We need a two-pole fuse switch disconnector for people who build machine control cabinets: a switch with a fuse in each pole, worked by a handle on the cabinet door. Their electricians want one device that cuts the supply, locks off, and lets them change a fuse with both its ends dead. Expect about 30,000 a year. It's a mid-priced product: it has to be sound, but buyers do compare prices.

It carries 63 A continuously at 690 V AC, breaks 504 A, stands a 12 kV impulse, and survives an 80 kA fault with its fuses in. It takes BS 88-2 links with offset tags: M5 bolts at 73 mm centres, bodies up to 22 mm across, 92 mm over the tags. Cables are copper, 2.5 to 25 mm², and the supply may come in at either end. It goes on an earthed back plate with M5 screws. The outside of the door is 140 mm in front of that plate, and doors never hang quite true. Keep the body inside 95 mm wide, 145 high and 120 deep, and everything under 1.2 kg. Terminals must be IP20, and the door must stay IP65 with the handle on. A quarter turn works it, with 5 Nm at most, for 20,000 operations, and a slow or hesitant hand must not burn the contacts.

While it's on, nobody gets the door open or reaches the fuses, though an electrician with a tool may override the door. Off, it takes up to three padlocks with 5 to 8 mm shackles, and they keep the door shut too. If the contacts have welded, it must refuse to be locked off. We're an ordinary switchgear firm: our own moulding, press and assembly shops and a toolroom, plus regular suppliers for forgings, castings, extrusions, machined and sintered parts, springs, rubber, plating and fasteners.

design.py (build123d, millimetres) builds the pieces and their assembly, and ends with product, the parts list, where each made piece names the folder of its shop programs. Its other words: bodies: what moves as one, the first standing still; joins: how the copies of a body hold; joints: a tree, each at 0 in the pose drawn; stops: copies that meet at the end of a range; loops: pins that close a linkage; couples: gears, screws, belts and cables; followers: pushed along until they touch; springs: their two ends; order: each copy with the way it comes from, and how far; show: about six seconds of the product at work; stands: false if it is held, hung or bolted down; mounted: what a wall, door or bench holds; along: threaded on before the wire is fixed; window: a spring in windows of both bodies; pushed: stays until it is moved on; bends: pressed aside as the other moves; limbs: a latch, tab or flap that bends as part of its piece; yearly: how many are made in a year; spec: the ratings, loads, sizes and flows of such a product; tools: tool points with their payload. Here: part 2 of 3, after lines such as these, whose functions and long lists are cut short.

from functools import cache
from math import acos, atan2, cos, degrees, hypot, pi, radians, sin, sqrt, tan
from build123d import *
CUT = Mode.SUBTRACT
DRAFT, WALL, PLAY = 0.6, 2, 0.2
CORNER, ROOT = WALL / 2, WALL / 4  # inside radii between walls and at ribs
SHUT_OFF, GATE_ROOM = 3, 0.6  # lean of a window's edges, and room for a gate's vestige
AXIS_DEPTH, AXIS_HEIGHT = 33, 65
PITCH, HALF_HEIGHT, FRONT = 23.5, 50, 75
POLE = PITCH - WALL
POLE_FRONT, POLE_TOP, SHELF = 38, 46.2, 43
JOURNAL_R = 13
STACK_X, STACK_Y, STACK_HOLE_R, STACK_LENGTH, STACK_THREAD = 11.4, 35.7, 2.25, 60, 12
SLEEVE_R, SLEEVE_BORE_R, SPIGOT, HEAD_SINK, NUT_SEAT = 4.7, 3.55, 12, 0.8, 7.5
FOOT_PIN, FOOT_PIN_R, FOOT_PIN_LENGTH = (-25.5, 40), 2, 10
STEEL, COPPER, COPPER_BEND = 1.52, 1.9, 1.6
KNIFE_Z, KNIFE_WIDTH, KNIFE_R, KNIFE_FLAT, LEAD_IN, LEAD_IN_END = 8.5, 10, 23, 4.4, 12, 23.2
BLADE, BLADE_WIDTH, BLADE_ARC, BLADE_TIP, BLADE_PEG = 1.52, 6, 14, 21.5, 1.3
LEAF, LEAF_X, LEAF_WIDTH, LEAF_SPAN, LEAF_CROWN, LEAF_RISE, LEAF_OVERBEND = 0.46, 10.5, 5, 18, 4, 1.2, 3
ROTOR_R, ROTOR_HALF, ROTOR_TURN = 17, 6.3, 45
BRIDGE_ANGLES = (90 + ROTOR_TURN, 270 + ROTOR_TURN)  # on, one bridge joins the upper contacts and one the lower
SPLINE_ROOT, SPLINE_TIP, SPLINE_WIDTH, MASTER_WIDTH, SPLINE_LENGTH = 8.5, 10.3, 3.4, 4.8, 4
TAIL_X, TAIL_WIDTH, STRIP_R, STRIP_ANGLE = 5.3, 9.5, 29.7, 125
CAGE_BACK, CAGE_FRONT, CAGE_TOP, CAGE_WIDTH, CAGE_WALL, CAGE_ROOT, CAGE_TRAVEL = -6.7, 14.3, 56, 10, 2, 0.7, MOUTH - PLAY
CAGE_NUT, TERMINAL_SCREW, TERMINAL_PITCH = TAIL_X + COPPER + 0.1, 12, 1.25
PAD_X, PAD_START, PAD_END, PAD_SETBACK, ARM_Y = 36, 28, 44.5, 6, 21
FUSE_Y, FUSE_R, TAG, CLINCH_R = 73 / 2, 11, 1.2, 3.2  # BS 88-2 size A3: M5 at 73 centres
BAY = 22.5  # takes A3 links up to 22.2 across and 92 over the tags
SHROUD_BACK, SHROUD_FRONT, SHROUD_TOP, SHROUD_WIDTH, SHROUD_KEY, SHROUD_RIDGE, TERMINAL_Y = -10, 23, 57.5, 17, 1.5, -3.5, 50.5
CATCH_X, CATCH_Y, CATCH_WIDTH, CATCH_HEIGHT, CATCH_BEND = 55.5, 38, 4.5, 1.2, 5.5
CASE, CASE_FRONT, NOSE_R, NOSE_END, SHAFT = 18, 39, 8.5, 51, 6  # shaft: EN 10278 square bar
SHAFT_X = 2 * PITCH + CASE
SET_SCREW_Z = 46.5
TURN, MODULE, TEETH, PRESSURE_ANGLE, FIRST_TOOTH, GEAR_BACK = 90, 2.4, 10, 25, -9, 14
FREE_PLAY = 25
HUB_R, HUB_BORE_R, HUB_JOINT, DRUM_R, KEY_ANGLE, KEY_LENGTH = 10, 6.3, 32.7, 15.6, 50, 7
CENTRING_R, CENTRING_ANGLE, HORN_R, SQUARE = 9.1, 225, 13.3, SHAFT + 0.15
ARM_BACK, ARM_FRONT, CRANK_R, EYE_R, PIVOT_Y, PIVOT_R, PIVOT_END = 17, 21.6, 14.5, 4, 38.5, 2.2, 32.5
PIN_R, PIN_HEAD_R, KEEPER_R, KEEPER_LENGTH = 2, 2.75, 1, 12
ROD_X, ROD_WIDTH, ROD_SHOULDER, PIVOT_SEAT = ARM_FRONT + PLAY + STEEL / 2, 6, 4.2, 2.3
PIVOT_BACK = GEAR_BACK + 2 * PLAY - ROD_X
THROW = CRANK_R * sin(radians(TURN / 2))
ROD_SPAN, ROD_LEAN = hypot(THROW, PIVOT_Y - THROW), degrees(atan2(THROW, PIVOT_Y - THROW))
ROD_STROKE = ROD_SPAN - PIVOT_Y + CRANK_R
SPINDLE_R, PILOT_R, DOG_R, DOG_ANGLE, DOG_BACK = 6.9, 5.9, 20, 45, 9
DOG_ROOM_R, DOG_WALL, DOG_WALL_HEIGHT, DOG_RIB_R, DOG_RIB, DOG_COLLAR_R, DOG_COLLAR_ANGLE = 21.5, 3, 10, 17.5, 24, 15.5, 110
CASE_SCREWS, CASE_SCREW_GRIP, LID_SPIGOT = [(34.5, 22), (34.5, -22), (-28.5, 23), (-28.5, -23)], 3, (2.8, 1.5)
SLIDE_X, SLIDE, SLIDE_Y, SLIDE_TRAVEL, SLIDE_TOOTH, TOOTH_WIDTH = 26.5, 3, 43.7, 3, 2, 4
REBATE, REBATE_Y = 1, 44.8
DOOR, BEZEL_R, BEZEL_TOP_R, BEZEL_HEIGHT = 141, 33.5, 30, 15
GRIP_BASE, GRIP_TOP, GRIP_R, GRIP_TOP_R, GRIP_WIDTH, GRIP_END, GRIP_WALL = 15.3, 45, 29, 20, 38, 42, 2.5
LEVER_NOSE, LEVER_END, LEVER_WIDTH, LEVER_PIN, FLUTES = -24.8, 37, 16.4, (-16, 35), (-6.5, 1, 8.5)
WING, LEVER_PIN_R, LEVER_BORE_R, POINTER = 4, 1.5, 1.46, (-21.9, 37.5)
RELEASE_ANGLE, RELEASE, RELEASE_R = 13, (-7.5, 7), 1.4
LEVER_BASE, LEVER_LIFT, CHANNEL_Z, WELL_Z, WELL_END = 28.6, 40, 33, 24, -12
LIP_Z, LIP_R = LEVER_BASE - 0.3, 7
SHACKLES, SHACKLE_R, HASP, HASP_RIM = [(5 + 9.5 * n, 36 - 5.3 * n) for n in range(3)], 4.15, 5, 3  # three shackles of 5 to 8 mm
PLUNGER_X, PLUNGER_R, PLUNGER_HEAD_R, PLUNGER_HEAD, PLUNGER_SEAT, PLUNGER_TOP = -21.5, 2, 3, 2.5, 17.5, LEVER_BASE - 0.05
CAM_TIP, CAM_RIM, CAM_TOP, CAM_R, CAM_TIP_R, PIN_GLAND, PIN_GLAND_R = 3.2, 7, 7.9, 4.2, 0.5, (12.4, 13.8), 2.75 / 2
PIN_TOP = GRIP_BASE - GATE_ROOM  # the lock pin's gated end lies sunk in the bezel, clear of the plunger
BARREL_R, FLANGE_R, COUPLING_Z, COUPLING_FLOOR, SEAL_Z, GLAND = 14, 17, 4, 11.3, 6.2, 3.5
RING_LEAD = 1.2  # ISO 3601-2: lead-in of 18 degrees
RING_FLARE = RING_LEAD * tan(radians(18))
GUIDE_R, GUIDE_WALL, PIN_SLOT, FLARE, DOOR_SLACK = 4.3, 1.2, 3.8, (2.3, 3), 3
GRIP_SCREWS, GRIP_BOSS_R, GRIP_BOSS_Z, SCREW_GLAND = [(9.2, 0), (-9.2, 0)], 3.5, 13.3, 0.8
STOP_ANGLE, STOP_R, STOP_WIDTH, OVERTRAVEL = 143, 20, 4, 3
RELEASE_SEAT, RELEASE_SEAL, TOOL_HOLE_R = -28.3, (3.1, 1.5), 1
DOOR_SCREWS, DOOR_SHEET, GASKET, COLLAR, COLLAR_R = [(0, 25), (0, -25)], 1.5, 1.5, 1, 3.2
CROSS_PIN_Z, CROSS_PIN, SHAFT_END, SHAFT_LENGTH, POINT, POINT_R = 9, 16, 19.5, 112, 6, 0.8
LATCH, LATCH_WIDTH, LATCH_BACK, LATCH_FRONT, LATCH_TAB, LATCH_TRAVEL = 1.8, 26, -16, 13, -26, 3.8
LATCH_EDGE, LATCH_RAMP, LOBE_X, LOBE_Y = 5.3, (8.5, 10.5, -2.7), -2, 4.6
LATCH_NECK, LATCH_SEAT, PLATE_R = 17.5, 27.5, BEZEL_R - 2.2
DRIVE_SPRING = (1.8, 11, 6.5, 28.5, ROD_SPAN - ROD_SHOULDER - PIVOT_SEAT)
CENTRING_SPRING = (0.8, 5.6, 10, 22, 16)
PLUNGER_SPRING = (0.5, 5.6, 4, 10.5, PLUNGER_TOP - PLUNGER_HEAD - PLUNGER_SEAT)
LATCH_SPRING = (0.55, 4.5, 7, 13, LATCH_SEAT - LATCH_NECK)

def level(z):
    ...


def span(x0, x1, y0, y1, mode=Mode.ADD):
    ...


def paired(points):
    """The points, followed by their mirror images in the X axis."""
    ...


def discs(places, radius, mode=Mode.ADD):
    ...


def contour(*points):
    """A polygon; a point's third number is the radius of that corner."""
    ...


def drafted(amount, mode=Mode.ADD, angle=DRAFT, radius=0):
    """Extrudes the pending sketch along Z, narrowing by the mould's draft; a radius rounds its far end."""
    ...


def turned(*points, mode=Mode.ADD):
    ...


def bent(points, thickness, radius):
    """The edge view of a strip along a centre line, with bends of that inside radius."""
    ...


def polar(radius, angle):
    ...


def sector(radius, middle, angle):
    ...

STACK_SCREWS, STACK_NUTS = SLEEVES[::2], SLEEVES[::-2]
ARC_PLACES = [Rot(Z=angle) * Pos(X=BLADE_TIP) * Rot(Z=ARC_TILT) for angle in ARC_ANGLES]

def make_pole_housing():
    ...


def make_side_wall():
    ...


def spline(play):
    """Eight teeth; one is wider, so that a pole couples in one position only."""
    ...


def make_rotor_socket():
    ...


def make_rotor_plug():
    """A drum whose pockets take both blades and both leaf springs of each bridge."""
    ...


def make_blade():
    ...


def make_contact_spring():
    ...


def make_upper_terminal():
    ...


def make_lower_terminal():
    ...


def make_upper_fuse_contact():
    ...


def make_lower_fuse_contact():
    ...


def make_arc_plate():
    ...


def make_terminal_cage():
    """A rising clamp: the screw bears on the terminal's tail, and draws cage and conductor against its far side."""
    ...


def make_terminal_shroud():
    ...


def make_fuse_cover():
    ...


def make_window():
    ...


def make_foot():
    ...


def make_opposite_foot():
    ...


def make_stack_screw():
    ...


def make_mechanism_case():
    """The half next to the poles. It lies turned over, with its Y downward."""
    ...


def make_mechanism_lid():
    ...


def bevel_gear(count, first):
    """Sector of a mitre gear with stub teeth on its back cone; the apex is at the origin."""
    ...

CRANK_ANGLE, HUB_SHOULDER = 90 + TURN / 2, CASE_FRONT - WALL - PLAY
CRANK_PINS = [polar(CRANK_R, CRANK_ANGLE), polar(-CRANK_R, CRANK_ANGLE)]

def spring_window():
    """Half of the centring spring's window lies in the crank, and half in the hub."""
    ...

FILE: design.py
def crank_casting():
    with BuildPart() as crank:  # gear sector, journal and the arms for the springs
        top = HUB_JOINT - PLAY / 2
        add(bevel_gear(4, FIRST_TOOTH))
        turned((0, GEAR_BACK), (HUB_R, GEAR_BACK), (HUB_R, ARM_BACK), (HUB_R - 0.2, top), (0, top))
        with BuildSketch(level(ARM_BACK)):
            SlotCenterToCenter(2 * CRANK_R, 2 * EYE_R, rotation=CRANK_ANGLE)
        drafted(ARM_FRONT - ARM_BACK, angle=1.5)
        with BuildSketch(level(ARM_BACK).rotated((0, 0, CENTRING_ANGLE))):  # horns that seat the centring spring
            span(1, HORN_R, CENTRING_SPRING[4] / 2 - WALL, CENTRING_SPRING[4] / 2 + WALL + PLAY)
            mirror(about=Plane.XZ)
            Circle(HORN_R, mode=Mode.INTERSECT)
        drafted(top - ARM_BACK, angle=1)
        with BuildSketch(level(top)):
            add(spring_window())
        extrude(amount=-CENTRING_SPRING[1] / 2, mode=CUT)
        with BuildSketch(level(top)):  # the hub's key has its free play in this notch
            add(sector(HORN_R, CENTRING_ANGLE - 180, KEY_ANGLE + 2 * FREE_PLAY))
        drafted(-KEY_LENGTH - 2 * PLAY, CUT, 1.5)
        with BuildSketch(level(top)):
            Circle(HUB_BORE_R)
        drafted(-top, CUT, 1)
    return crank.part


def make_crank():
    with BuildPart() as crank:
        add(crank_casting())
        with BuildSketch(level(ARM_BACK)):
            discs(CRANK_PINS, PIN_R)
        extrude(amount=ARM_FRONT - ARM_BACK, mode=CUT)
    return crank.part


DRUM_BACK = HUB_JOINT + PLAY / 2


def hub_casting():
    with BuildPart() as hub:
        skirt = DRUM_BACK - CENTRING_SPRING[1] / 2
        turned((0, DRUM_BACK), (DRUM_R - 1.2, DRUM_BACK), (DRUM_R - 1.1, skirt), (DRUM_R - 0.1, skirt), (DRUM_R, DRUM_BACK),
               (DRUM_R - 0.1, HUB_SHOULDER, CORNER), (NOSE_R, HUB_SHOULDER), (NOSE_R - 0.2, NOSE_END - 0.8),
               (NOSE_R - 1, NOSE_END), (0, NOSE_END))
        # Spring window, key, and the spigot that runs in the crank
        with BuildSketch(level(DRUM_BACK)):
            add(spring_window())
            Circle(HUB_BORE_R - 0.1, mode=CUT)
        extrude(amount=CENTRING_SPRING[1] / 2, mode=CUT)
        with BuildSketch(level(DRUM_BACK)):
            add(sector(HUB_R, CENTRING_ANGLE - 180, KEY_ANGLE))
        drafted(-KEY_LENGTH, angle=1.5)
        with BuildSketch(level(DRUM_BACK)):
            Circle(HUB_BORE_R - 0.1)
        drafted(ARM_BACK - DRUM_BACK, angle=1)
        with BuildSketch(level(ARM_BACK)):
            Circle(4.8)
        drafted(HUB_SHOULDER - ARM_BACK, CUT, 1.3)
        with BuildSketch(level(NOSE_END)):  # cored for the drill and the broach
            Circle(SHAFT / 2 - PLAY)
        drafted(HUB_SHOULDER - NOSE_END, CUT, 1.5)
        with BuildSketch(level(NOSE_END)):  # position mark
            with Locations((0, 5.3)):
                SlotOverall(6, 1.3)
        drafted(-1.5, CUT, 3)
    return hub.part


def make_hub():
    with BuildPart() as hub:
        add(hub_casting())
        with BuildSketch(level(NOSE_END)):
            Rectangle(SQUARE, SQUARE)
        extrude(amount=HUB_SHOULDER - NOSE_END, mode=CUT)
        with BuildSketch(Plane.XZ):
            discs([(0, SET_SCREW_Z)], 2)
        extrude(amount=NOSE_R, mode=CUT)
    return hub.part


def make_bevel_wheel():
    with BuildPart() as wheel:
        add(bevel_gear(5, -FIRST_TOOTH - 3.5 * 360 / TEETH))
        back, lost = CASE - WALL - 0.1, TURN - ROTOR_TURN
        turned((0, GEAR_BACK), (JOURNAL_R + 0.5, GEAR_BACK), (JOURNAL_R + 0.6, back), (NOSE_R, back), (NOSE_R - 0.05, CASE), (0, CASE))
        # The driver's dog has lost motion in this pocket, so that the contacts stand still while the springs are charged
        pocket = sector(DOG_R + 0.5, 180 - lost / 2, DOG_ANGLE + lost - 0.5)
        with BuildSketch(level(back)):
            offset(pocket, 3)
        drafted(DOG_BACK - back, angle=1.5)
        with BuildSketch(level(DOG_BACK)):
            add(pocket)
            Circle(HUB_R, mode=CUT)
        drafted(GEAR_BACK - DOG_BACK, CUT, 2.5)
        with BuildSketch(level(DOG_BACK)):
            Circle(PILOT_R + 0.2)
        drafted(CASE - DOG_BACK, CUT, 1.3)
    return wheel.part


def make_driver():
    with BuildPart() as driver:
        floor, shoulder, end = SPLINE_LENGTH + 0.5, CASE + DOG_BACK - PLAY, CASE + GEAR_BACK - PLAY
        turned((0, 0), (JOURNAL_R, 0), (JOURNAL_R, WALL + PLAY), (JOURNAL_R + 1, WALL + PLAY), (JOURNAL_R + 0.9, floor + 0.7),
               (JOURNAL_R - 1, floor + 2.5), (SPINDLE_R + 1, floor + 2.5), (SPINDLE_R, floor + 3.5), (SPINDLE_R - 0.2, shoulder),
               (PILOT_R + 0.1, shoulder), (PILOT_R - 0.1, 2 * CASE - 0.5), (0, 2 * CASE - 0.5))
        with BuildSketch(level(WALL + PLAY)):
            add(sector(DOG_R, 180, DOG_ANGLE))
        drafted(end - WALL - PLAY)
        with BuildSketch(level(WALL + PLAY)):  # a collar braces the dog where it strikes its stops
            add(sector(DOG_COLLAR_R, 180, DOG_COLLAR_ANGLE))
            Circle(JOURNAL_R - 1.2, mode=CUT)
        drafted(DOG_WALL_HEIGHT)
        turned((PILOT_R + 0.1, shoulder), (HUB_R + 0.4, shoulder), (HUB_R + 0.6, 2 * CASE - 0.5), (PILOT_R - 0.1, 2 * CASE - 0.5), mode=CUT)
        with BuildSketch(level(end)):
            offset(sector(DOG_R, 180, DOG_ANGLE), -3.6)
            offset(amount=0.8)
        drafted(floor + 2.5 - end, CUT)
        with BuildSketch():
            spline(0.08)
        drafted(floor, CUT)
        with BuildSketch():
            Circle(PILOT_R - 2.5)
        drafted(2 * CASE - 3, CUT)
    return driver.part


PIN_SHANK, PIN_LENGTH, PIN_FIT_R = ARM_FRONT - ARM_BACK + STEEL + 2 * PLAY, SLIDE_X + SLIDE - ARM_BACK, PIN_R + 0.02
CRANK_PIN = [(0, 0), (PIN_FIT_R - 0.3, 0), (PIN_FIT_R, 0.3), (PIN_FIT_R, PIN_SHANK), (PIN_HEAD_R, PIN_SHANK),
             (PIN_HEAD_R, PIN_LENGTH - 0.3), (PIN_HEAD_R - 0.3, PIN_LENGTH), (0, PIN_LENGTH)]


def make_crank_pin():
    with BuildPart() as pin:  # its head keeps the rod on, and moves the interlock slide
        turned(*CRANK_PIN)
    return pin.part


def make_spring_rod():
    with BuildPart() as rod:
        with BuildSketch() as outline:
            seat = DRIVE_SPRING[1] / 2
            Polygon((-EYE_R, 0), (EYE_R, 0), (seat, ROD_SHOULDER), (-seat, ROD_SHOULDER), align=None)
            span(-ROD_WIDTH / 2, ROD_WIDTH / 2, 0, ROD_SPAN + 3)
            fillet(outline.vertices().group_by(Axis.Y)[-1], 2)
            Circle(EYE_R)
            Circle(PIN_R + 0.1, mode=CUT)
            with Locations((0, ROD_SPAN - ROD_STROKE / 2)):  # the keeper pin in this slot makes rod, spring and pivot one cartridge
                SlotCenterToCenter(ROD_STROKE + 2 * PLAY, 2 * KEEPER_R + PLAY, rotation=90, mode=CUT)
        extrude(amount=STEEL / 2, both=True)
    return rod.part


def pivot_casting():
    with BuildPart() as pivot:  # rocks about its X axis; the rod runs through it along Z
        for side in (1, -1):
            with BuildSketch():
                RectangleRounded(2 * (ROD_X - ARM_BACK), DRIVE_SPRING[1], 1)
            drafted(side * PIVOT_SEAT, angle=2)
        with BuildSketch(Plane.YZ.offset(PIVOT_BACK)):
            Circle(PIVOT_R)
        extrude(amount=PIVOT_END - ROD_X - PIVOT_BACK)
        with BuildSketch(level(PIVOT_SEAT)):
            Rectangle(STEEL + 0.5, ROD_WIDTH + 0.5)
        drafted(-2 * PIVOT_SEAT, CUT, 2)
    return pivot.part


def make_spring_pivot():
    with BuildPart() as pivot:
        add(pivot_casting())
        with BuildSketch():  # drilled hole for the keeper pin
            end = PIVOT_BACK + KEEPER_LENGTH + 0.5
            Polygon((PIVOT_BACK, 0), (end + 0.6 * KEEPER_R, 0), (end, KEEPER_R), (PIVOT_BACK, KEEPER_R), align=None)
        revolve(axis=Axis.X, mode=CUT)
    return pivot.part


def make_interlock_slide():
    with BuildPart() as slide:  # a crank pin shifts it, and its teeth bolt one leg of each fuse cover
        with BuildSketch():
            floor, pin, end = WALL + PLAY - CASE, -THROW - PIN_HEAD_R, -SHAFT_X
            for side, shift in ((1, 0), (-1, -SLIDE_TRAVEL)):
                leg = [(floor, 9.5), (pin, 9.5), (pin, 20), (pin + 4, POLE_TOP),
                       (floor + CORNER, POLE_TOP), (floor + CORNER, 18), (floor, 16)]
                Polygon(*[(side * x + shift, y) for x, y in leg], align=None)
            span(end, -pin - SLIDE_TRAVEL, SLIDE_Y, POLE_TOP)
            with Locations(*[(end + (n - 0.5) * PITCH - SLIDE_TRAVEL / 2, POLE_TOP) for n in (1, 2)]):
                Rectangle(TOOTH_WIDTH, 2 * SLIDE_TOOTH)
        extrude(amount=SLIDE)
        with BuildSketch():
            span(end, CASE, REBATE_Y, HALF_HEIGHT)
        extrude(amount=REBATE, mode=CUT)
    return slide.part


def make_shaft():
    with BuildPart() as shaft:  # its point finds the coupling; the other end is cut to the door's distance
        with BuildSketch(level(SHAFT_END)):
            RectangleRounded(SHAFT, SHAFT, 0.4)
        extrude(amount=-SHAFT_LENGTH)
        turned((POINT_R, SHAFT_END), (GUIDE_R, SHAFT_END - POINT), (GUIDE_R, SHAFT_END), mode=CUT)
        with BuildSketch(Plane.XZ):
            discs([(0, CROSS_PIN_Z)], 1.5)
        extrude(amount=SHAFT, both=True, mode=CUT)
    return shaft.part


HANDLE_STOPS = [(STOP_ANGLE + OVERTRAVEL, 1), (STOP_ANGLE - TURN - OVERTRAVEL, -1)]


def make_bezel():
    with BuildPart() as bezel:
        turned((0, 0), (BEZEL_R, 0), (BEZEL_TOP_R, BEZEL_HEIGHT), (0, BEZEL_HEIGHT))
        fillet(bezel.edges().sort_by(Axis.Z)[-1], 1.2)
        outside = bezel.part
        roof, gland = BEZEL_HEIGHT - GRIP_WALL, BARREL_R + 1.7
        # Bearing sleeve, O-ring gland with its lead-in, screw bosses and the lock pin's guide
        turned((0, 0), (BEZEL_R - 2, 0), (BEZEL_R - 2.1, WALL), (BEZEL_R - 3, WALL), (BEZEL_TOP_R - 2, roof, GRIP_WALL / 2),
               (FLANGE_R + 0.8, roof, GRIP_WALL / 2), (FLANGE_R + 0.6, SEAL_Z), (gland + RING_FLARE, SEAL_Z, 0.2),
               (gland, SEAL_Z + RING_LEAD, 0.5), (gland, SEAL_Z + GLAND, 0.5), (BARREL_R + 0.15, SEAL_Z + GLAND),
               (BARREL_R + 0.08, BEZEL_HEIGHT), (0, BEZEL_HEIGHT), mode=CUT)
        with BuildSketch(level(roof)):
            discs(DOOR_SCREWS, 4.3)
            with Locations(*paired([(0, 28)])):
                Rectangle(5, 6)
            span(2.5 - BEZEL_R, PLUNGER_X - 3, -2, 1)
        drafted(WALL - roof)
        add(outside, mode=Mode.INTERSECT)
        with BuildSketch(level(roof)):
            discs([(PLUNGER_X, 0)], CAM_R + 0.5)
        drafted(CAM_TOP - roof)
        for radius, height in ((CAM_R + 0.15, CAM_TOP), (PLUNGER_R + 0.25, BEZEL_HEIGHT)):
            with BuildSketch():
                discs([(PLUNGER_X, 0)], radius)
            drafted(height, CUT)
        with Locations((PLUNGER_X, 0, CAM_TOP)):  # lead-in for the lock pin's O-ring
            Cone(PLUNGER_R + 0.15 + RING_FLARE, PLUNGER_R + 0.15, RING_LEAD, mode=CUT)
        with BuildSketch(), PolarLocations(PLATE_R, 1, 180 + RELEASE_ANGLE):  # pocket for the back plate's gate
            Rectangle(2 * GATE_ROOM, 6)
        drafted(WALL, CUT)
        with BuildSketch():
            discs(DOOR_SCREWS, 1.75)
        drafted(roof, CUT)
        with BuildSketch(level(roof)):  # stops for the coupling's lugs, and a seat for the release seal
            for angle, side in HANDLE_STOPS:
                with PolarLocations(FLANGE_R + 1.8, 2, angle), Locations((0, side * STOP_WIDTH)):
                    Rectangle(3, STOP_WIDTH)
            Polygon(polar(30.4, 189), polar(30.4, 201), (RELEASE_SEAT + 1.5, -10.9), (RELEASE_SEAT + 1.5, -4.8), align=None)
        drafted(COUPLING_Z + PLAY - roof)
        with BuildSketch(level(roof)):
            for angle, side in HANDLE_STOPS:
                with PolarLocations(FLANGE_R, 2, angle), Locations((0, side * STOP_WIDTH)):
                    Rectangle(WALL, STOP_WIDTH)
        drafted(SEAL_Z - roof)
        for radius, reach in ((RELEASE_R, -5), (TOOL_HOLE_R, WALL)):  # a pin frees the door latch here
            with BuildSketch(Plane.YZ.offset(RELEASE_SEAT)):
                discs([RELEASE], radius)
            extrude(amount=reach, mode=CUT)
    return bezel.part


CAM_AT = Vector(PLUNGER_X, 0).rotate(Axis.Z, -RELEASE_ANGLE)


def make_back_plate():
    with BuildPart() as plate:  # guides the door latch along X
        with BuildSketch():
            Circle(PLATE_R)
        extrude(amount=WALL)
        with BuildSketch(level(WALL)):
            side, end = LATCH_WIDTH / 2 + PLAY, LATCH_FRONT + LATCH_TRAVEL
            span(LATCH_BACK - WALL, end + WALL, -side - WALL, side + WALL)
            span(LATCH_BACK, end, -side, side, CUT)
            span(-BEZEL_R, 0, -5, CAM_AT.Y + CAM_R + 0.5, CUT)
            span(0, BEZEL_R, -4.5, 4.5, CUT)
        extrude(amount=COUPLING_Z - WALL - PLAY)
        with BuildSketch(level(WALL)):
            span(end + 1, LATCH_SEAT + 1.6, -4.5, 4.5)
        extrude(amount=3)
        with BuildSketch():  # collars seat on the door when the gasket is squeezed by a third
            with Locations(Rot(Z=-RELEASE_ANGLE)):
                discs(DOOR_SCREWS, COLLAR_R)
        extrude(amount=-COLLAR)
        with BuildSketch(level(-COLLAR)):
            Circle(CROSS_PIN / 2 + 2)
            span(0, LATCH_SEAT + 0.05, -2.5, 2.5)
            span(0, LATCH_RAMP[1] + LATCH_TRAVEL + 0.5, -LOBE_Y - 0.4, 2.5)
            discs([CAM_AT], CAM_R - 0.8)
            with Locations(Rot(Z=-RELEASE_ANGLE)):
                discs(DOOR_SCREWS, 2.3)
        drafted(COLLAR + WALL + 3, CUT)
    return plate.part


def make_door_latch():
    """On, the window's front edge holds the shaft's cross pin. Padlocked, the lock pin pushes two lobes behind it."""
    with BuildPart() as latch:
        arm = CAM_AT.Y - CAM_R - 0.3
        cam_edge = CAM_AT.X + CAM_TIP_R + (CAM_R - CAM_TIP_R) * (WALL + LATCH - CAM_TIP) / (CAM_RIM - CAM_TIP)
        with BuildSketch() as outline:
            span(LATCH_BACK, LATCH_FRONT, -LATCH_WIDTH / 2, LATCH_WIDTH / 2)
            span(cam_edge, 0, -LOBE_Y, CAM_AT.Y + CAM_R)
            span(LATCH_TAB, 0, -LOBE_Y, arm)
            span(LATCH_FRONT, LATCH_NECK, -2.25, 2.25)
            side, back = CROSS_PIN / 2 + 1.2, -CROSS_PIN / 2 - LATCH_TRAVEL - 0.8
            lobes = [((LOBE_X + y * sin(radians(RELEASE_ANGLE))) / cos(radians(RELEASE_ANGLE)), y) for y in (side, LOBE_Y, -LOBE_Y, -side)]
            Polygon((LATCH_EDGE, -side), (LATCH_EDGE, side), *lobes[:2], (back, LOBE_Y), (back, -LOBE_Y), *lobes[2:], align=None, mode=CUT)
            fillet(outline.vertices().filter_by(lambda v: v.X < LATCH_NECK - 1), 0.5)
            with Locations((LATCH_NECK, 0)):
                SlotOverall(9, 2.6)
        extrude(amount=LATCH)
        with BuildSketch(level(LATCH)):  # post for the release tool
            with Locations((LATCH_TAB + 1.25, (arm - LOBE_Y) / 2)):
                RectangleRounded(2.5, arm + LOBE_Y, 0.5)
        drafted(RELEASE[1] - LATCH, angle=2)
        with BuildSketch(Plane.XZ.offset(LOBE_Y)):  # the cross pin pushes this ramp aside when the door shuts with the switch on
            start, end, depth = LATCH_RAMP
            Polygon((LATCH_EDGE, 0), (start, depth), (end, depth), (end + PLAY, 0), align=None)
        extrude(amount=LOBE_Y + WALL, dir=(0, 1, 0))
        with BuildSketch(Plane.XZ.offset(LOBE_Y)):
            Polygon((LATCH_EDGE, LATCH - 0.6), (LATCH_EDGE, depth), (start + PLAY, depth), align=None)
        extrude(amount=LOBE_Y + WALL, dir=(0, 1, 0), mode=CUT)
    return latch.part


def guide(start, wall):
    """The coupling's closed bore for the shaft's point or, with a wall, its outside."""
    end = SHAFT_END + DOOR_SLACK
    turned((0, start), (GUIDE_R + wall + (0.05 if wall else 0.25), start), (GUIDE_R + wall - 0.05, end - POINT + wall / 3),
           (POINT_R + wall / 2, end + wall), (0, end + wall), mode=Mode.ADD if wall else CUT)


def make_coupling():
    with BuildPart() as coupling:
        flange = SEAL_Z - PLAY
        turned((0, COUPLING_FLOOR), (BARREL_R - 1.8, COUPLING_FLOOR), (BARREL_R - 1.55, COUPLING_Z), (FLANGE_R, COUPLING_Z),
               (FLANGE_R - 0.1, flange), (BARREL_R + 0.02, flange), (BARREL_R - 0.1, GRIP_BASE - RING_LEAD),
               (BARREL_R - 0.1 - RING_FLARE, GRIP_BASE), (0, GRIP_BASE))
        guide(GRIP_BASE, GUIDE_WALL)
        with BuildSketch(level(COUPLING_Z)):  # lugs stop the handle
            with PolarLocations(STOP_R - 2.5, 2, STOP_ANGLE):
                Rectangle(5, STOP_WIDTH)
        drafted(flange - COUPLING_Z, angle=2)
        with BuildSketch(level(COUPLING_FLOOR)):
            Rectangle(12.4, 2 * BARREL_R)
            Circle(BARREL_R - 1, mode=Mode.INTERSECT)
        drafted(COUPLING_Z - COUPLING_FLOOR, angle=2)
        # A funnel and a round bore centre the shaft, then a flared slot turns the handle onto its cross pin
        guide(COUPLING_Z, 0)
        turned((0, COUPLING_Z), (GUIDE_R + 1, COUPLING_Z), (0, CROSS_PIN_Z + 3), mode=CUT)
        with BuildSketch(level(COUPLING_Z)):
            RectangleRounded(PIN_SLOT + 0.4, CROSS_PIN + 4, 1)
        drafted(CROSS_PIN_Z + PIN_SLOT / 2 + DOOR_SLACK - COUPLING_Z, CUT, 1.5)
        with BuildSketch(level(COUPLING_Z)):
            Rectangle(PIN_SLOT + 2 * FLARE[0], CROSS_PIN + 5)
        with BuildSketch(level(COUPLING_Z + FLARE[1])):
            Rectangle(PIN_SLOT, CROSS_PIN + 2)
        loft(mode=CUT)
        with BuildSketch(level(GRIP_BASE)):
            discs(GRIP_SCREWS, GRIP_BOSS_R)
        drafted(GRIP_BOSS_Z - GRIP_BASE, CUT, 3)
        with BuildSketch(level(GRIP_BOSS_Z)):  # glands for the O-rings round the screws
            discs(GRIP_SCREWS, 2.75)
        drafted(-SCREW_GLAND, CUT, 3)
        with BuildSketch(level(GRIP_BOSS_Z)):
            discs(GRIP_SCREWS, 1.65)
        drafted(COUPLING_FLOOR - GRIP_BOSS_Z, CUT, 3)
    return coupling.part


WING_FACE = level(GRIP_TOP - WING + PLAY).rotated((0, -DRAFT, 0))


def grip_cone(wall):
    turned((0, GRIP_BASE), (GRIP_R - wall, GRIP_BASE), (GRIP_R - wall - 0.05, GRIP_BASE + 1.5),
           (GRIP_TOP_R - 0.7 * wall, GRIP_TOP - wall), (0, GRIP_TOP - wall))


@cache
def grip_body():
    with BuildPart() as body:
        centre = GRIP_END - GRIP_WIDTH / 2
        with BuildSketch(level(GRIP_TOP - WING)):
            SlotCenterPoint(((centre + 2) / 2, 0), (centre, 0), GRIP_WIDTH)
        drafted(WING)
        split(bisect_by=WING_FACE)
        grip_cone(0)
        fillet(body.edges().group_by(Axis.Z)[-1], 2)
        with BuildSketch(Plane.YZ.offset(GRIP_TOP_R - 5)):  # keel round the lever
            span(-LEVER_WIDTH / 2 - 3, LEVER_WIDTH / 2 + 3, CHANNEL_Z - GRIP_WALL, GRIP_TOP - GRIP_WALL)
        keel = extrude(amount=GRIP_R, taper=DRAFT, mode=Mode.PRIVATE)
        with BuildSketch():
            discs([(centre, 0)], GRIP_WIDTH / 2 - 1)
        add(keel & extrude(amount=GRIP_TOP, mode=Mode.PRIVATE))
    return body.part


def lever_plan(grow, end=LEVER_END):
    with BuildSketch() as plan:
        with BuildLine():
            side, nose = LEVER_WIDTH / 2 + grow, LEVER_NOSE - grow
            front = ThreePointArc((nose + 4, side), (nose, 0), (nose + 4, -side))
            rear = ThreePointArc((end + grow - 1, side), (end + grow, 0), (end + grow - 1, -side))
            Line(front @ 0, rear @ 0)
            Line(front @ 1, rear @ 1)
        make_face()
    return plan.sketch


def hasp(grow):
    """The lever's web round the shackle holes, or a room that much larger."""
    with BuildPart() as web:
        with BuildSketch(level(GRIP_TOP - GRIP_WALL)):
            span(WELL_END, GRIP_END, -HASP / 2 - grow, HASP / 2 + grow)
        drafted(GRIP_BASE - GRIP_TOP + GRIP_WALL)
        with BuildSketch(Plane.XZ):
            first, _, last = SHACKLES
            Polygon(first, last, (last[0] + 3, GRIP_TOP), (first[0] - 0.5, GRIP_TOP), align=None)
            offset(amount=SHACKLE_R + HASP_RIM + grow)
        extrude(amount=LEVER_WIDTH, both=True, mode=Mode.INTERSECT)
    return web.part


@cache
def lever_channel():
    """The lever's bed, with a slot for its web, a well for its nose, and the sleeve that guides the plunger's head."""
    with BuildPart() as channel:
        plan = lever_plan(0.45)
        for floor, setback, radius in ((LIP_Z, 0, 0), (WELL_Z, 0.3, CORNER)):
            with BuildSketch(level(GRIP_TOP)), Locations((setback, 0)):
                add(plan)
            drafted(floor - GRIP_TOP, radius=radius)
        with BuildSketch(Plane.YZ.offset(LEVER_PIN[0])):  # the lip round the lever's nose ends in a land
            side, height = LEVER_WIDTH / 2 + 0.25, GRIP_TOP - LIP_Z
            top = side + height * tan(radians(DRAFT))
            contour((-top, GRIP_TOP), (-side, LIP_Z, LIP_R), (side, LIP_Z, LIP_R), (top, GRIP_TOP))
        extrude(amount=-GRIP_R - LEVER_PIN[0])
        with BuildSketch(level(WELL_Z)):
            span(WELL_END - 0.1, GRIP_END, -LEVER_WIDTH, LEVER_WIDTH)
        drafted(GRIP_TOP - WELL_Z, CUT)
        with BuildSketch(level(GRIP_TOP)):
            add(plan)
        drafted(CHANNEL_Z - GRIP_TOP, radius=ROOT)
        add(hasp(0.4))
        with BuildSketch(level(WELL_Z + CORNER)):
            discs([(PLUNGER_X, 0)], PLUNGER_HEAD_R + 0.15)
        drafted(PLUNGER_SEAT - WELL_Z - CORNER)
    return channel.part


def make_grip():
    with BuildPart() as room:
        grip_cone(GRIP_WALL)
        for end, floor in ((LEVER_END + 2, CHANNEL_Z - WALL), (WELL_END, WELL_Z - GRIP_WALL)):
            with BuildSketch(level(GRIP_TOP)):
                add(lever_plan(2.9, end))
            drafted(floor - GRIP_TOP, CUT)
        add(hasp(GRIP_WALL), mode=CUT)
        fillet(room.edges().filter_by(lambda e: e.bounding_box().min.Z > WELL_Z - 3 and not e.is_interior), CORNER)
        with BuildSketch(level(WELL_Z)):
            SlotCenterPoint((PLUNGER_X - 3, 0), (PLUNGER_X, 0), 2 * (PLUNGER_HEAD_R + GRIP_WALL))
        drafted(GRIP_BASE - WELL_Z, CUT)
        with BuildSketch(level(GRIP_TOP)):  # a rib takes the torque from the cone to the free screw boss
            with Locations(GRIP_SCREWS[0]):
                Rectangle(WALL, 2 * GRIP_R)
        drafted(GRIP_BASE + 1 - GRIP_TOP, CUT)
    with BuildPart() as grip:
        add(grip_body())
        with BuildSketch(level(GRIP_BASE)) as sheath:  # round the lever's web
            side, end = HASP / 2 + GRIP_WALL, LEVER_END - 1.5
            Polygon(*paired([(GRIP_TOP_R, side + 0.3), (end, side)]), align=None)
            fillet(sheath.vertices().group_by(Axis.X)[-1], GRIP_WALL)
        extrude(amount=CHANNEL_Z - GRIP_BASE, dir=(0, 0, 1))
        split(bisect_by=Plane((GRIP_R + 0.5, 0, GRIP_BASE), z_dir=(-1, 0, 1)))
        add(room.part, mode=CUT)
        with BuildSketch(level(CHANNEL_Z - WALL)):
            discs(GRIP_SCREWS, GRIP_BOSS_R)
        drafted(GRIP_BOSS_Z - CHANNEL_Z + WALL)
        add(lever_channel(), mode=CUT)
        for places, radius, top in ((GRIP_SCREWS[:1], 1.23, WELL_Z - 1), (GRIP_SCREWS[1:], 1.23, CHANNEL_Z - GRIP_WALL),
                                    ([(PLUNGER_X, 0)], PLUNGER_R + 0.15, WELL_Z)):
            with BuildSketch(level(GRIP_BOSS_Z)):
                discs(places, radius)
            drafted(top - GRIP_BOSS_Z, CUT)
        with BuildSketch(Plane.XZ):
            discs([LEVER_PIN], LEVER_PIN_R + 0.1)
        extrude(amount=GRIP_R, both=True, mode=CUT)
    return grip.part


@cache
def lever_body():
    with BuildPart() as body:
        with BuildSketch(level(LEVER_BASE)):
            add(lever_plan(0))
        drafted(GRIP_TOP + 1 - LEVER_BASE)
        add(grip_body(), mode=Mode.INTERSECT)
        with BuildSketch(Plane.XZ):
            discs([(x, GRIP_TOP + 6) for x in FLUTES], 6.5)
        extrude(amount=LEVER_WIDTH, both=True, mode=CUT)
        with BuildSketch(level(POINTER[1])):  # step across the nose
            span(LEVER_NOSE, POINTER[0], -LEVER_WIDTH, LEVER_WIDTH)
        extrude(amount=WING, mode=CUT)
    return body.part


def lever_relief():
    """The room behind the heel that stops the lift, and behind the cheeks, whose edges lean for the mould's shut-off."""
    with BuildPart() as relief:
        pin_x, pin_z = LEVER_PIN
        heel = pin_x + (WELL_END - 0.05 - pin_x - (pin_z - LEVER_BASE) * sin(radians(LEVER_LIFT))) / cos(radians(LEVER_LIFT))
        with BuildSketch(Plane.XZ):
            Polygon((heel, LEVER_BASE), (WELL_END - 0.8, CHANNEL_Z), (2 * GRIP_R, CHANNEL_Z), (2 * GRIP_R, LEVER_BASE), align=None)
        extrude(amount=GRIP_R, both=True)
        with BuildSketch(level(LEVER_BASE)):
            span(WELL_END + 2, 2 * GRIP_R, 4, GRIP_R)
            span(LEVER_END - 1.5, 2 * GRIP_R, 0, 4)
            mirror(about=Plane.XZ)
        drafted(GRIP_TOP - GRIP_WALL - LEVER_BASE, angle=SHUT_OFF)
    return relief.part


def make_padlock_lever():
    with BuildPart() as lever:
        add(lever_body())
        # A hollow nose, a spine and the web
        pin_x, pin_z = LEVER_PIN
        with BuildSketch(level(LEVER_BASE)):
            span(pin_x - 2.5, GRIP_END, 2, 5.8)
            mirror(about=Plane.XZ)
        drafted(GRIP_TOP - GRIP_WALL - LEVER_BASE, CUT)
        with BuildSketch(level(LEVER_BASE)):
            span(pin_x - 5, pin_x, 2.2, 5.6)
            mirror(about=Plane.XZ)
        drafted(pin_z - LEVER_BASE, CUT)
        add(lever_relief(), mode=CUT)
        add(hasp(0))
        with BuildSketch(Plane.XZ):
            discs([LEVER_PIN], LEVER_BORE_R)
            discs(SHACKLES, SHACKLE_R)
        extrude(amount=LEVER_WIDTH, both=True, mode=CUT)
    return lever.part


PLUNGER_LENGTH = PLUNGER_TOP - GRIP_BASE
PLUNGER = [(0, 0), (PLUNGER_R - 0.4, 0), (PLUNGER_R, 0.4), (PLUNGER_R, PLUNGER_LENGTH - PLUNGER_HEAD),
           (PLUNGER_HEAD_R - 0.3, PLUNGER_LENGTH - PLUNGER_HEAD), (PLUNGER_HEAD_R, PLUNGER_LENGTH - PLUNGER_HEAD + 0.5),
           (PLUNGER_HEAD_R, PLUNGER_LENGTH), (0, PLUNGER_LENGTH)]


def make_lock_plunger():
    with BuildPart() as plunger:
        turned(*PLUNGER)
    return plunger.part


def make_lock_pin():
    with BuildPart() as pin:  # passes the plunger's stroke through the sealed bezel; its cone pushes the door latch
        low, high = PIN_GLAND
        turned((0, CAM_TIP), (CAM_TIP_R, CAM_TIP), (CAM_R, CAM_RIM), (CAM_R, CAM_TOP), (PLUNGER_R, CAM_TOP), (PLUNGER_R, low),
               (PIN_GLAND_R, low), (PIN_GLAND_R, high), (PLUNGER_R, high), (PLUNGER_R, PIN_TOP), (0, PIN_TOP))
    return pin.part


def make_door_gasket():
    with BuildPart() as gasket:  # self-adhesive closed-cell foam, drawn unsqueezed
        with BuildSketch():
            Circle(PLATE_R)
            Circle(LATCH_RAMP[1] + LATCH_TRAVEL + 1.7, mode=CUT)
            discs([(PLUNGER_X, 0)], PLUNGER_R, CUT)
            discs(DOOR_SCREWS, COLLAR_R, CUT)
        extrude(amount=GASKET)
    return gasket.part


def make_release_seal():
    with BuildPart() as seal:  # drawn unsqueezed; its seat presses the hole for the release pin shut
        with BuildSketch():
            Circle(RELEASE_SEAL[0] / 2)
            Circle(TOOL_HOLE_R / 2, mode=CUT)
        extrude(amount=RELEASE_SEAL[1])
    return seal.part


def tube(outer, inner, length):
    with BuildPart() as part:
        turned((inner / 2, 0), (outer / 2, 0), (outer / 2, length), (inner / 2, length))
    return part.part


def coil(wire, outer, coils, free, fitted):
    return tube(outer, outer - 2 * wire, fitted)


def make_drive_spring():
    return coil(*DRIVE_SPRING)


def make_centring_spring():
    return coil(*CENTRING_SPRING)


def make_plunger_spring():
    return coil(*PLUNGER_SPRING)


def make_latch_spring():
    return coil(*LATCH_SPRING)


def make_fuse_link():
    with BuildPart() as fuse:  # BS 88-2 size A3 with offset tags
        with Locations((0, 0, FUSE_R + 2.5)):
            Cylinder(FUSE_R, 2 * PAD_START, rotation=(90, 0, 0))
        with BuildSketch(Plane.YZ):
            add(bent([(PAD_START + TAG / 2, 18), (PAD_START + TAG / 2, TAG / 2), (43, TAG / 2)], TAG, 1))
            mirror(about=Plane.YZ)
        extrude(amount=12.7 / 2, both=True)
        with BuildSketch():
            discs(paired([(0, FUSE_Y)]), 2.75)
        extrude(amount=TAG, mode=CUT)
    return fuse.part


def make_pan_screw(d, length, head, height):
    with BuildPart() as screw:
        turned((0, -length), (d / 2 - 0.5, -length), (d / 2, 0.5 - length), (d / 2, 0), (head / 2, 0), (head / 2, height), (0, height))
        fillet(screw.edges().sort_by(Axis.Z)[-1], 0.55 * height)
        with BuildSketch(level(height)):
            Rectangle(d, d / 4)
            Rectangle(d / 4, d)
        extrude(amount=-0.6 * height, mode=CUT)
    return screw.part


def make_set_screw(d, length):
    with BuildPart() as screw:
        turned((0, -length), (d / 2 - 0.5, -length), (d / 2, 0.5 - length), (d / 2, 0), (0, 0))
        with BuildSketch():
            RegularPolygon(d / 4, 6, major_radius=False)
        extrude(amount=-0.4 * length, mode=CUT)
    return screw.part


def make_stack_nut():
    with BuildPart() as nut:
        with BuildSketch():
            RegularPolygon(3.5, 6, major_radius=False)
            Circle(2, mode=CUT)
        extrude(amount=3.2)
        turned((2, 3.2), (3.3, 3.2), (2.8, 5), (2, 5))
    return nut.part


def make_clinch_nut():
    with BuildPart() as nut:
        turned((2.5, -0.9), (CLINCH_R, -0.9), (CLINCH_R, 0), (4.35, 0), (4.35, 2), (2.5, 2))
    return nut.part


def make_spring_pin(d, length):
    with BuildPart() as pin:
        turned((0.3 * d, 0), (0.4 * d, 0), (d / 2, -0.2 * d), (d / 2, 0.2 * d - length), (0.4 * d, -length), (0.3 * d, -length))
        with BuildSketch():
            span(-0.06 * d, 0.06 * d, -d, 0)
        extrude(amount=-length, mode=CUT)
    return pin.part


def make_grooved_pin(d, length, plain=0):
    with BuildPart() as pin:  # as driven: the ridges beside its grooves have sunk into the hole
        turned((0, 0), (0.4 * d, 0), (d / 2, -0.1 * d), (d / 2, 0.3 * d - length), (0.4 * d, -length), (0, -length))
        with BuildSketch(level(-plain)):
            with PolarLocations(d / 2, 3):
                Rectangle(0.2 * d, 0.2 * d, rotation=45)
        extrude(amount=2 * plain - length, mode=CUT)
    return pin.part


def make_o_ring(bore, cord):
    with BuildPart() as ring:
        Torus((bore + cord) / 2, cord / 2)
    return ring.part


def on_rotor(x, toward=-1):
    return Plane((x, -AXIS_DEPTH, AXIS_HEIGHT), x_dir=(0, -1, 0), z_dir=(toward, 0, 0)).location


def facing_front(x, depth=AXIS_DEPTH):
    return Plane((x, -depth, AXIS_HEIGHT), x_dir=(1, 0, 0), z_dir=(0, -1, 0)).location


POLES = [on_rotor(n * PITCH) for n in (1, 2)]
FRONTS = [facing_front((n - 0.5) * PITCH) for n in (1, 2)]
TERMINALS = [pole * Pos(Z=PITCH / 2) * Rot(X=angle) for pole in POLES for angle in (-90, 90)]
FUSES = [front * Pos((PITCH - BAY) / 2, 0, PAD_X) for front in FRONTS]
FUSE_BOLTS = [fuse * Pos(Y=y) for fuse in FUSES for y in (FUSE_Y, -FUSE_Y)]
BRIDGES = [pole * Pos(Z=KNIFE_Z) * Rot(Z=angle) * Rot(X=flip) for pole in POLES for flip in (180, 0) for angle in BRIDGE_ANGLES]
CASE_AT, LID_AT = on_rotor(SHAFT_X - CASE, 1), on_rotor(SHAFT_X + CASE)
FEET = [Pos(WALL - STEEL, 0, AXIS_HEIGHT), Pos(SHAFT_X + CASE, 0, AXIS_HEIGHT) * Rot(Y=180)]
HUB_AT, HANDLE_AT = facing_front(SHAFT_X), facing_front(SHAFT_X, DOOR)
RODS = [HUB_AT * Rot(Z=angle) * Pos(*CRANK_PINS[0], ROD_X) * Rot(Z=-ROD_LEAN) for angle in (0, 180)]
CENTRING_AT = HUB_AT * Rot(Z=CENTRING_ANGLE) * Pos(CENTRING_R, CENTRING_SPRING[4] / 2, HUB_JOINT) * Rot(X=90)
SLIDES = [HUB_AT * Pos(Z=SLIDE_X), HUB_AT * Pos(SLIDE_TRAVEL, 0, SLIDE_X + SLIDE) * Rot(X=180)]
LATCH_AT = HANDLE_AT * Rot(Z=RELEASE_ANGLE)

if __name__ == "__main__":
    housing, wall, shroud, cover, window = make_pole_housing(), make_side_wall(), make_terminal_shroud(), make_fuse_cover(), make_window()
    plug, socket, blade, leaf = make_rotor_plug(), make_rotor_socket(), make_blade(), make_contact_spring()
    cage, arc_plate, fuse = make_terminal_cage(), make_arc_plate(), make_fuse_link()
    case_screw, grip_screw = (make_pan_screw(2.9, length, 5.5, 2.4) for length in (13, 9.5))
    assembly = Compound(children=[
        *[at * housing for at in POLES],  # Pole housing
        *[at * Pos(Z=POLE) * wall for at in POLES],  # Side wall
        *[at * Pos(Z=KNIFE_Z) * plug for at in POLES],  # Rotor plug
        *[at * Pos(Z=KNIFE_Z) * socket for at in POLES],  # Rotor socket
        *[at * Pos(Z=BLADE_PEG + BLADE) * Rot(X=180) * Rot(Z=-45) * blade for at in BRIDGES],  # Blade
        *[at * Pos(LEAF_X, 0, BLADE_PEG + BLADE) * leaf for at in BRIDGES],  # Contact spring
        *[at * make_upper_terminal() for at in POLES],  # Upper terminal
        *[at * make_lower_terminal() for at in POLES],  # Lower terminal
        *[at * make_upper_fuse_contact() for at in POLES],  # Upper fuse contact
        *[at * make_lower_fuse_contact() for at in POLES],  # Lower fuse contact
        *[at * place * Rot(X=90) * arc_plate for at in POLES for place in ARC_PLACES],  # Arc plate
        *[at * cage for at in TERMINALS],  # Terminal cage

        *[at * Pos(TAIL_X + COPPER + TERMINAL_SCREW, 0, TERMINAL_Y) * Rot(Y=90) * make_set_screw(8, TERMINAL_SCREW) for at in TERMINALS],  # Terminal screw
        *[at * shroud for at in TERMINALS],  # Terminal shroud
        *[at * Pos(Z=-COPPER) * Rot(X=180) * make_clinch_nut() for at in FUSE_BOLTS],  # Clinch nut
        *[at * fuse for at in FUSES],  # Fuse link
        *[at * Pos(Z=TAG) * tube(9.2, 5.1, 1.2) for at in FUSE_BOLTS],  # Spring washer
        *[at * Pos(Z=TAG + 1.2) * make_pan_screw(5, 8, 9.5, 3.7) for at in FUSE_BOLTS],  # Fuse screw
        *[at * cover for at in FRONTS],  # Fuse cover
        *[at * Pos(Z=FRONT - WALL) * window for at in FRONTS],  # Window
        CASE_AT * make_mechanism_case(),  # Mechanism case-1
        LID_AT * make_mechanism_lid(),  # Mechanism lid-1
        *[LID_AT * Pos(*at, CASE - CASE_SCREW_GRIP) * Rot(X=180) * case_screw for at in CASE_SCREWS],  # Case screw
        CASE_AT * make_driver(),  # Driver-1
        on_rotor(SHAFT_X, 1) * make_bevel_wheel(),  # Bevel wheel-1
        HUB_AT * make_hub(),  # Hub-1
        HUB_AT * make_crank(),  # Crank-1
        CENTRING_AT * make_centring_spring(),  # Centring spring-1
        *[HUB_AT * Pos(*at, ARM_BACK) * make_crank_pin() for at in CRANK_PINS],  # Crank pin
        *[at * make_spring_rod() for at in RODS],  # Spring rod
        *[at * Pos(Y=ROD_SHOULDER) * Rot(X=-90) * make_drive_spring() for at in RODS],  # Drive spring
        *[at * Plane((0, ROD_SPAN, 0), x_dir=(0, 0, 1), z_dir=(0, 1, 0)).location * make_spring_pivot() for at in RODS],  # Spring pivot
        *[at * Pos(0, ROD_SPAN, PIVOT_BACK + KEEPER_LENGTH) * make_spring_pin(2 * KEEPER_R, KEEPER_LENGTH) for at in RODS],  # Keeper pin
        *[at * make_interlock_slide() for at in SLIDES],  # Interlock slide
        *[POLES[0] * Pos(*at, PITCH - HEAD_SINK) * make_stack_screw() for at in STACK_SCREWS],  # Stack screw
        *[CASE_AT * Pos(*at, NUT_SEAT) * Rot(Z=30) * make_stack_nut() for at in STACK_NUTS],  # Stack nut
        *[at * make_foot() for at in FEET],  # Foot
        *[at * make_opposite_foot() for at in FEET],  # Opposite foot
        *[at * Pos(0, -AXIS_DEPTH - x, y) * Rot(Y=-90) * make_grooved_pin(2 * FOOT_PIN_R, FOOT_PIN_LENGTH) for at in FEET for x, y in paired([FOOT_PIN])],  # Foot pin
        HANDLE_AT * make_shaft(),  # Shaft-1
        HUB_AT * Pos(0, -SHAFT / 2 - 5, SET_SCREW_Z) * Rot(X=90) * make_set_screw(4, 5),  # Set screw-1
        HANDLE_AT * Pos(0, -CROSS_PIN / 2, CROSS_PIN_Z) * Rot(X=90) * make_spring_pin(3, CROSS_PIN),  # Cross pin-1
        HANDLE_AT * make_bezel(),  # Bezel-1
        LATCH_AT * make_back_plate(),  # Back plate-1
        LATCH_AT * Pos(Z=WALL) * make_door_latch(),  # Door latch-1
        LATCH_AT * Pos(LATCH_NECK, 0, WALL + LATCH / 2) * Rot(Y=90) * make_latch_spring(),  # Latch spring-1
        HANDLE_AT * Pos(Z=-GASKET) * make_door_gasket(),  # Door gasket-1
        *[HANDLE_AT * Pos(*at, -COLLAR - DOOR_SHEET) * Rot(X=180) * make_pan_screw(4.2, 13, 8, 3.5) for at in DOOR_SCREWS],  # Door screw
        HANDLE_AT * Pos(Z=SEAL_Z + (RING_LEAD + GLAND) / 2) * make_o_ring(2 * BARREL_R, 2),  # O-ring-1
        *[HANDLE_AT * Pos(*at, GRIP_BOSS_Z - SCREW_GLAND / 2) * make_o_ring(3, 1) for at in GRIP_SCREWS],  # Screw O-ring
        HANDLE_AT * Pos(RELEASE_SEAT, *RELEASE) * Rot(Y=-90) * make_release_seal(),  # Release seal-1
        HANDLE_AT * make_coupling(),  # Coupling-1
        HANDLE_AT * make_grip(),  # Grip-1
        *[HANDLE_AT * Pos(*at, COUPLING_FLOOR) * Rot(X=180) * grip_screw for at in GRIP_SCREWS],  # Grip screw
        HANDLE_AT * make_padlock_lever(),  # Padlock lever-1
        HANDLE_AT * Pos(LEVER_PIN[0], -12, LEVER_PIN[1]) * Rot(X=90) * make_grooved_pin(2 * LEVER_PIN_R, 24, 8),  # Lever pin-1
        HANDLE_AT * Pos(PLUNGER_X, 0, GRIP_BASE) * make_lock_plunger(),  # Lock plunger-1
        HANDLE_AT * Pos(PLUNGER_X, 0, PLUNGER_SEAT) * make_plunger_spring(),  # Plunger spring-1
        HANDLE_AT * Pos(X=PLUNGER_X) * make_lock_pin(),  # Lock pin-1
        HANDLE_AT * Pos(PLUNGER_X, 0, sum(PIN_GLAND) / 2) * make_o_ring(2.7, 1),  # Pin O-ring-1
    ])


def made(material, finish, *names, **more):
    return {name: {"folder": name.lower().replace(" ", "_"), "material": material, "finish": finish, **more} for name in names}


def copies(name, count):
    return [f"{name}-{n}" for n in range(1, count + 1)]


def point(place, *at):
    return list((place * Pos(*at)).position)


def thread(d, pitch, start, end, male=False):
    return [{"male": male, "d": d, "pitch": pitch, "from": start, "to": end}]


def bought_pin(name, material, grams):
    return {"bought": name, "material": material, "finish": "blackened steel", "grams": grams}


def put(names, way=None, travel=40):
    return {"put": [names] if isinstance(names, str) else names, **({"from": way, "travel": travel} if way else {})}


def joint(name, kind, on, at, axis, limits, **more):
    return {"name": name, "type": kind, "on": on, "moves": name, "at": at, "axis": axis, "range": limits, **more}


LEFT, RIGHT, AHEAD, BEHIND, UP, DOWN = [-1, 0, 0], [1, 0, 0], [0, -1, 0], [0, 1, 0], [0, 0, 1], [0, 0, -1]
GREY, PALE, BLACK = "#565c5c plastic", "#d8d7d3 plastic", "#1e1e1e plastic"
APEX = point(HUB_AT, 0, 0, 0)
BLADES = dict(enumerate(BRIDGES, 1))
LATCH_WAY = [cos(radians(RELEASE_ANGLE)), 0, sin(radians(RELEASE_ANGLE))]


def catches(n):
    return {f"{end} catch {n}": CATCH_BEND for end in ("upper", "lower")}


def pole_steps(n):
    blades, leaves = (copies(name, 4 * n)[-4:] for name in ("Blade", "Contact spring"))
    steps = [{"group": f"rotor {n}", "steps": [
        put(f"Rotor plug-{n}"), put(leaves[:2], LEFT), put(blades[:2], LEFT), put(blades[2:], LEFT), put(leaves[2:], LEFT),
        put(f"Rotor socket-{n}", LEFT)]}]
    for k, end, way in ((2 * n - 1, "Upper", UP), (2 * n, "Lower", DOWN)):
        steps += [{"group": f"terminal {k}", "steps": [put(f"{end} terminal-{n}"), put(f"Terminal cage-{k}", way),
                                                       put(f"Terminal screw-{k}", AHEAD), put(f"Terminal shroud-{k}", way)]},
                  {"group": f"pad {k}", "steps": [put(f"{end} fuse contact-{n}"), put(f"Clinch nut-{k}", BEHIND, 6)]}]
    return [*steps, {"group": f"pole {n}", "steps": [
        put(f"Pole housing-{n}"), *[put("@" + step["group"], LEFT) for step in steps],
        put(copies("Arc plate", 8 * n)[-8:], LEFT), put(f"Side wall-{n}", LEFT)]}]


product = {
    "name": "Two-pole 63 A fuse switch disconnector with door handle",
    "yearly": 30000,
    "pieces": {
        **made("PA6-GF30 V0", PALE, "Pole housing", "Terminal shroud", "Interlock slide"),
        **made("PA6-GF30 V0", GREY, "Side wall", "Mechanism case", "Mechanism lid"),
        **made("PA6-GF30 V0", "#333333 plastic", "Rotor plug", "Rotor socket", "Driver"),
        **made("PC V0", GREY, "Fuse cover"),
        **made("PC V0", "clear", "Window"),
        **made("PA6-GF30", BLACK, "Bezel", "Back plate", "Grip"),
        **made("PA6-GF30", "#b8281a plastic", "Padlock lever"),
        **made("acetal (POM)", BLACK, "Lock pin"),
        **made("copper ETP", "silver", "Blade", "Upper terminal", "Lower terminal", "Upper fuse contact", "Lower fuse contact"),
        **made("stainless spring steel 301", "stainless steel", "Contact spring", flexible=True),
        **made("steel DC01", "zinc steel", "Arc plate", "Foot", "Opposite foot", "Spring rod"),
        # The cage is a copper-carbon grade
        **made("sintered steel", "zinc steel", "Terminal cage",
               threads=thread(8, TERMINAL_PITCH, [CAGE_FRONT, 0, TERMINAL_Y], [CAGE_NUT, 0, TERMINAL_Y])),
        # The die castings are alloy ZP5
        **made("zinc", "zinc", "Hub", threads=thread(4, 0.7, [0, -NOSE_R, SET_SCREW_Z], [0, -SHAFT / 2, SET_SCREW_Z])),
        **made("zinc", "zinc", "Crank", "Bevel wheel", "Spring pivot", "Coupling", "Door latch"),
        **made("cold-heading steel C10C", "zinc steel", "Crank pin", "Lock plunger"),
        **made("cold-heading steel C10C", "zinc steel", "Stack screw",
               threads=thread(4, 0.7, [0, 0, -STACK_LENGTH], [0, 0, STACK_THREAD - STACK_LENGTH], male=True)),
        **made("steel C45", "zinc steel", "Shaft"),
        **made("spring steel", "blackened steel", "Drive spring", "Centring spring"),
        **made("stainless steel 304", "stainless steel", "Latch spring", "Plunger spring"),
        **made("foam", "black rubber", "Door gasket"),  # closed-cell EPDM
        **made("rubber EPDM", "black rubber", "Release seal"),
        "Fuse link": {"bought": "fuse link BS 88-2 A3 gG 63 A 690 V, offset tags", "material": "ceramic", "finish": "dark grey paint", "grams": 55},
        "Fuse screw": {"bought": "ISO7045 M5x8"},
        "Spring washer": {"bought": "spring lock washer M5, DIN 127 B, 5.1 x 9.2 x 1.2", "material": "zinc steel", "finish": "zinc steel", "grams": 0.364},
        "Clinch nut": {"bought": "CLINCH M5"},
        "Terminal screw": {"bought": "ISO4026 M8x12", "finish": "zinc steel"},
        "Set screw": {"bought": "ISO4026 M4x5", "finish": "zinc steel"},  # fitted with thread locker
        "Stack nut": {"bought": "ISO10511 M4"},
        "Case screw": {"bought": "TAPPING 2.9x13"},
        "Grip screw": {"bought": "TAPPING 2.9x9.5"},
        "Door screw": {"bought": "TAPPING 4.2x13"},
        "O-ring": {"bought": "ORING 28x2"},
        "Screw O-ring": {"bought": "ORING 3x1"},
        "Pin O-ring": {"bought": "ORING 2.7x1"},
        "Keeper pin": bought_pin("slotted spring pin ISO 8752 2 x 12, heavy duty", "spring steel", 0.18),
        "Foot pin": bought_pin("grooved pin 4 x 10, ISO 8740", "mild steel", 0.9),
        "Cross pin": bought_pin("slotted spring pin ISO 8752 3 x 16, heavy duty", "spring steel", 0.5),
        "Lever pin": bought_pin("centre-grooved pin 3 x 24, ISO 8742", "mild steel", 1.2),
    },
    "bodies": {
        "frame": ["Mechanism case-1"],
        "door": ["Bezel-1", "Back plate-1", "Door gasket-1", "Release seal-1", "O-ring-1", "Latch spring-1", *copies("Door screw", 2)],
        "handle": ["Grip-1", "Coupling-1", "Plunger spring-1", *copies("Grip screw", 2), *copies("Screw O-ring", 2)],
        "hub": ["Hub-1", "Shaft-1", "Set screw-1", "Cross pin-1"],
        "crank": ["Crank-1", "Centring spring-1", *copies("Crank pin", 2)],
        "wheel": ["Bevel wheel-1"],
        "rotor": ["Driver-1", *copies("Rotor plug", 2), *copies("Rotor socket", 2), *copies("Contact spring", 8)],
        **{f"blade {n}": [f"Blade-{n}"] for n in BLADES},
        **{f"pivot {n}": [f"Spring pivot-{n}", f"Keeper pin-{n}"] for n in (1, 2)},
        **{f"rod {n}": [f"Spring rod-{n}", f"Drive spring-{n}"] for n in (1, 2)},
        **{f"cover {n}": [f"Fuse cover-{n}", f"Window-{n}"] for n in (1, 2)},
        **{f"cage {n}": [f"Terminal cage-{n}"] for n in (1, 2, 3, 4)},
        **{f"clamp {n}": [f"Terminal screw-{n}"] for n in (1, 2, 3, 4)},
        **{f"interlock {n}": [f"Interlock slide-{n}"] for n in (1, 2)},
        "lever": ["Padlock lever-1", "Lever pin-1"],
        "plunger": ["Lock plunger-1"],
        "lock pin": ["Lock pin-1", "Pin O-ring-1"],
        "door latch": ["Door latch-1"],
    },
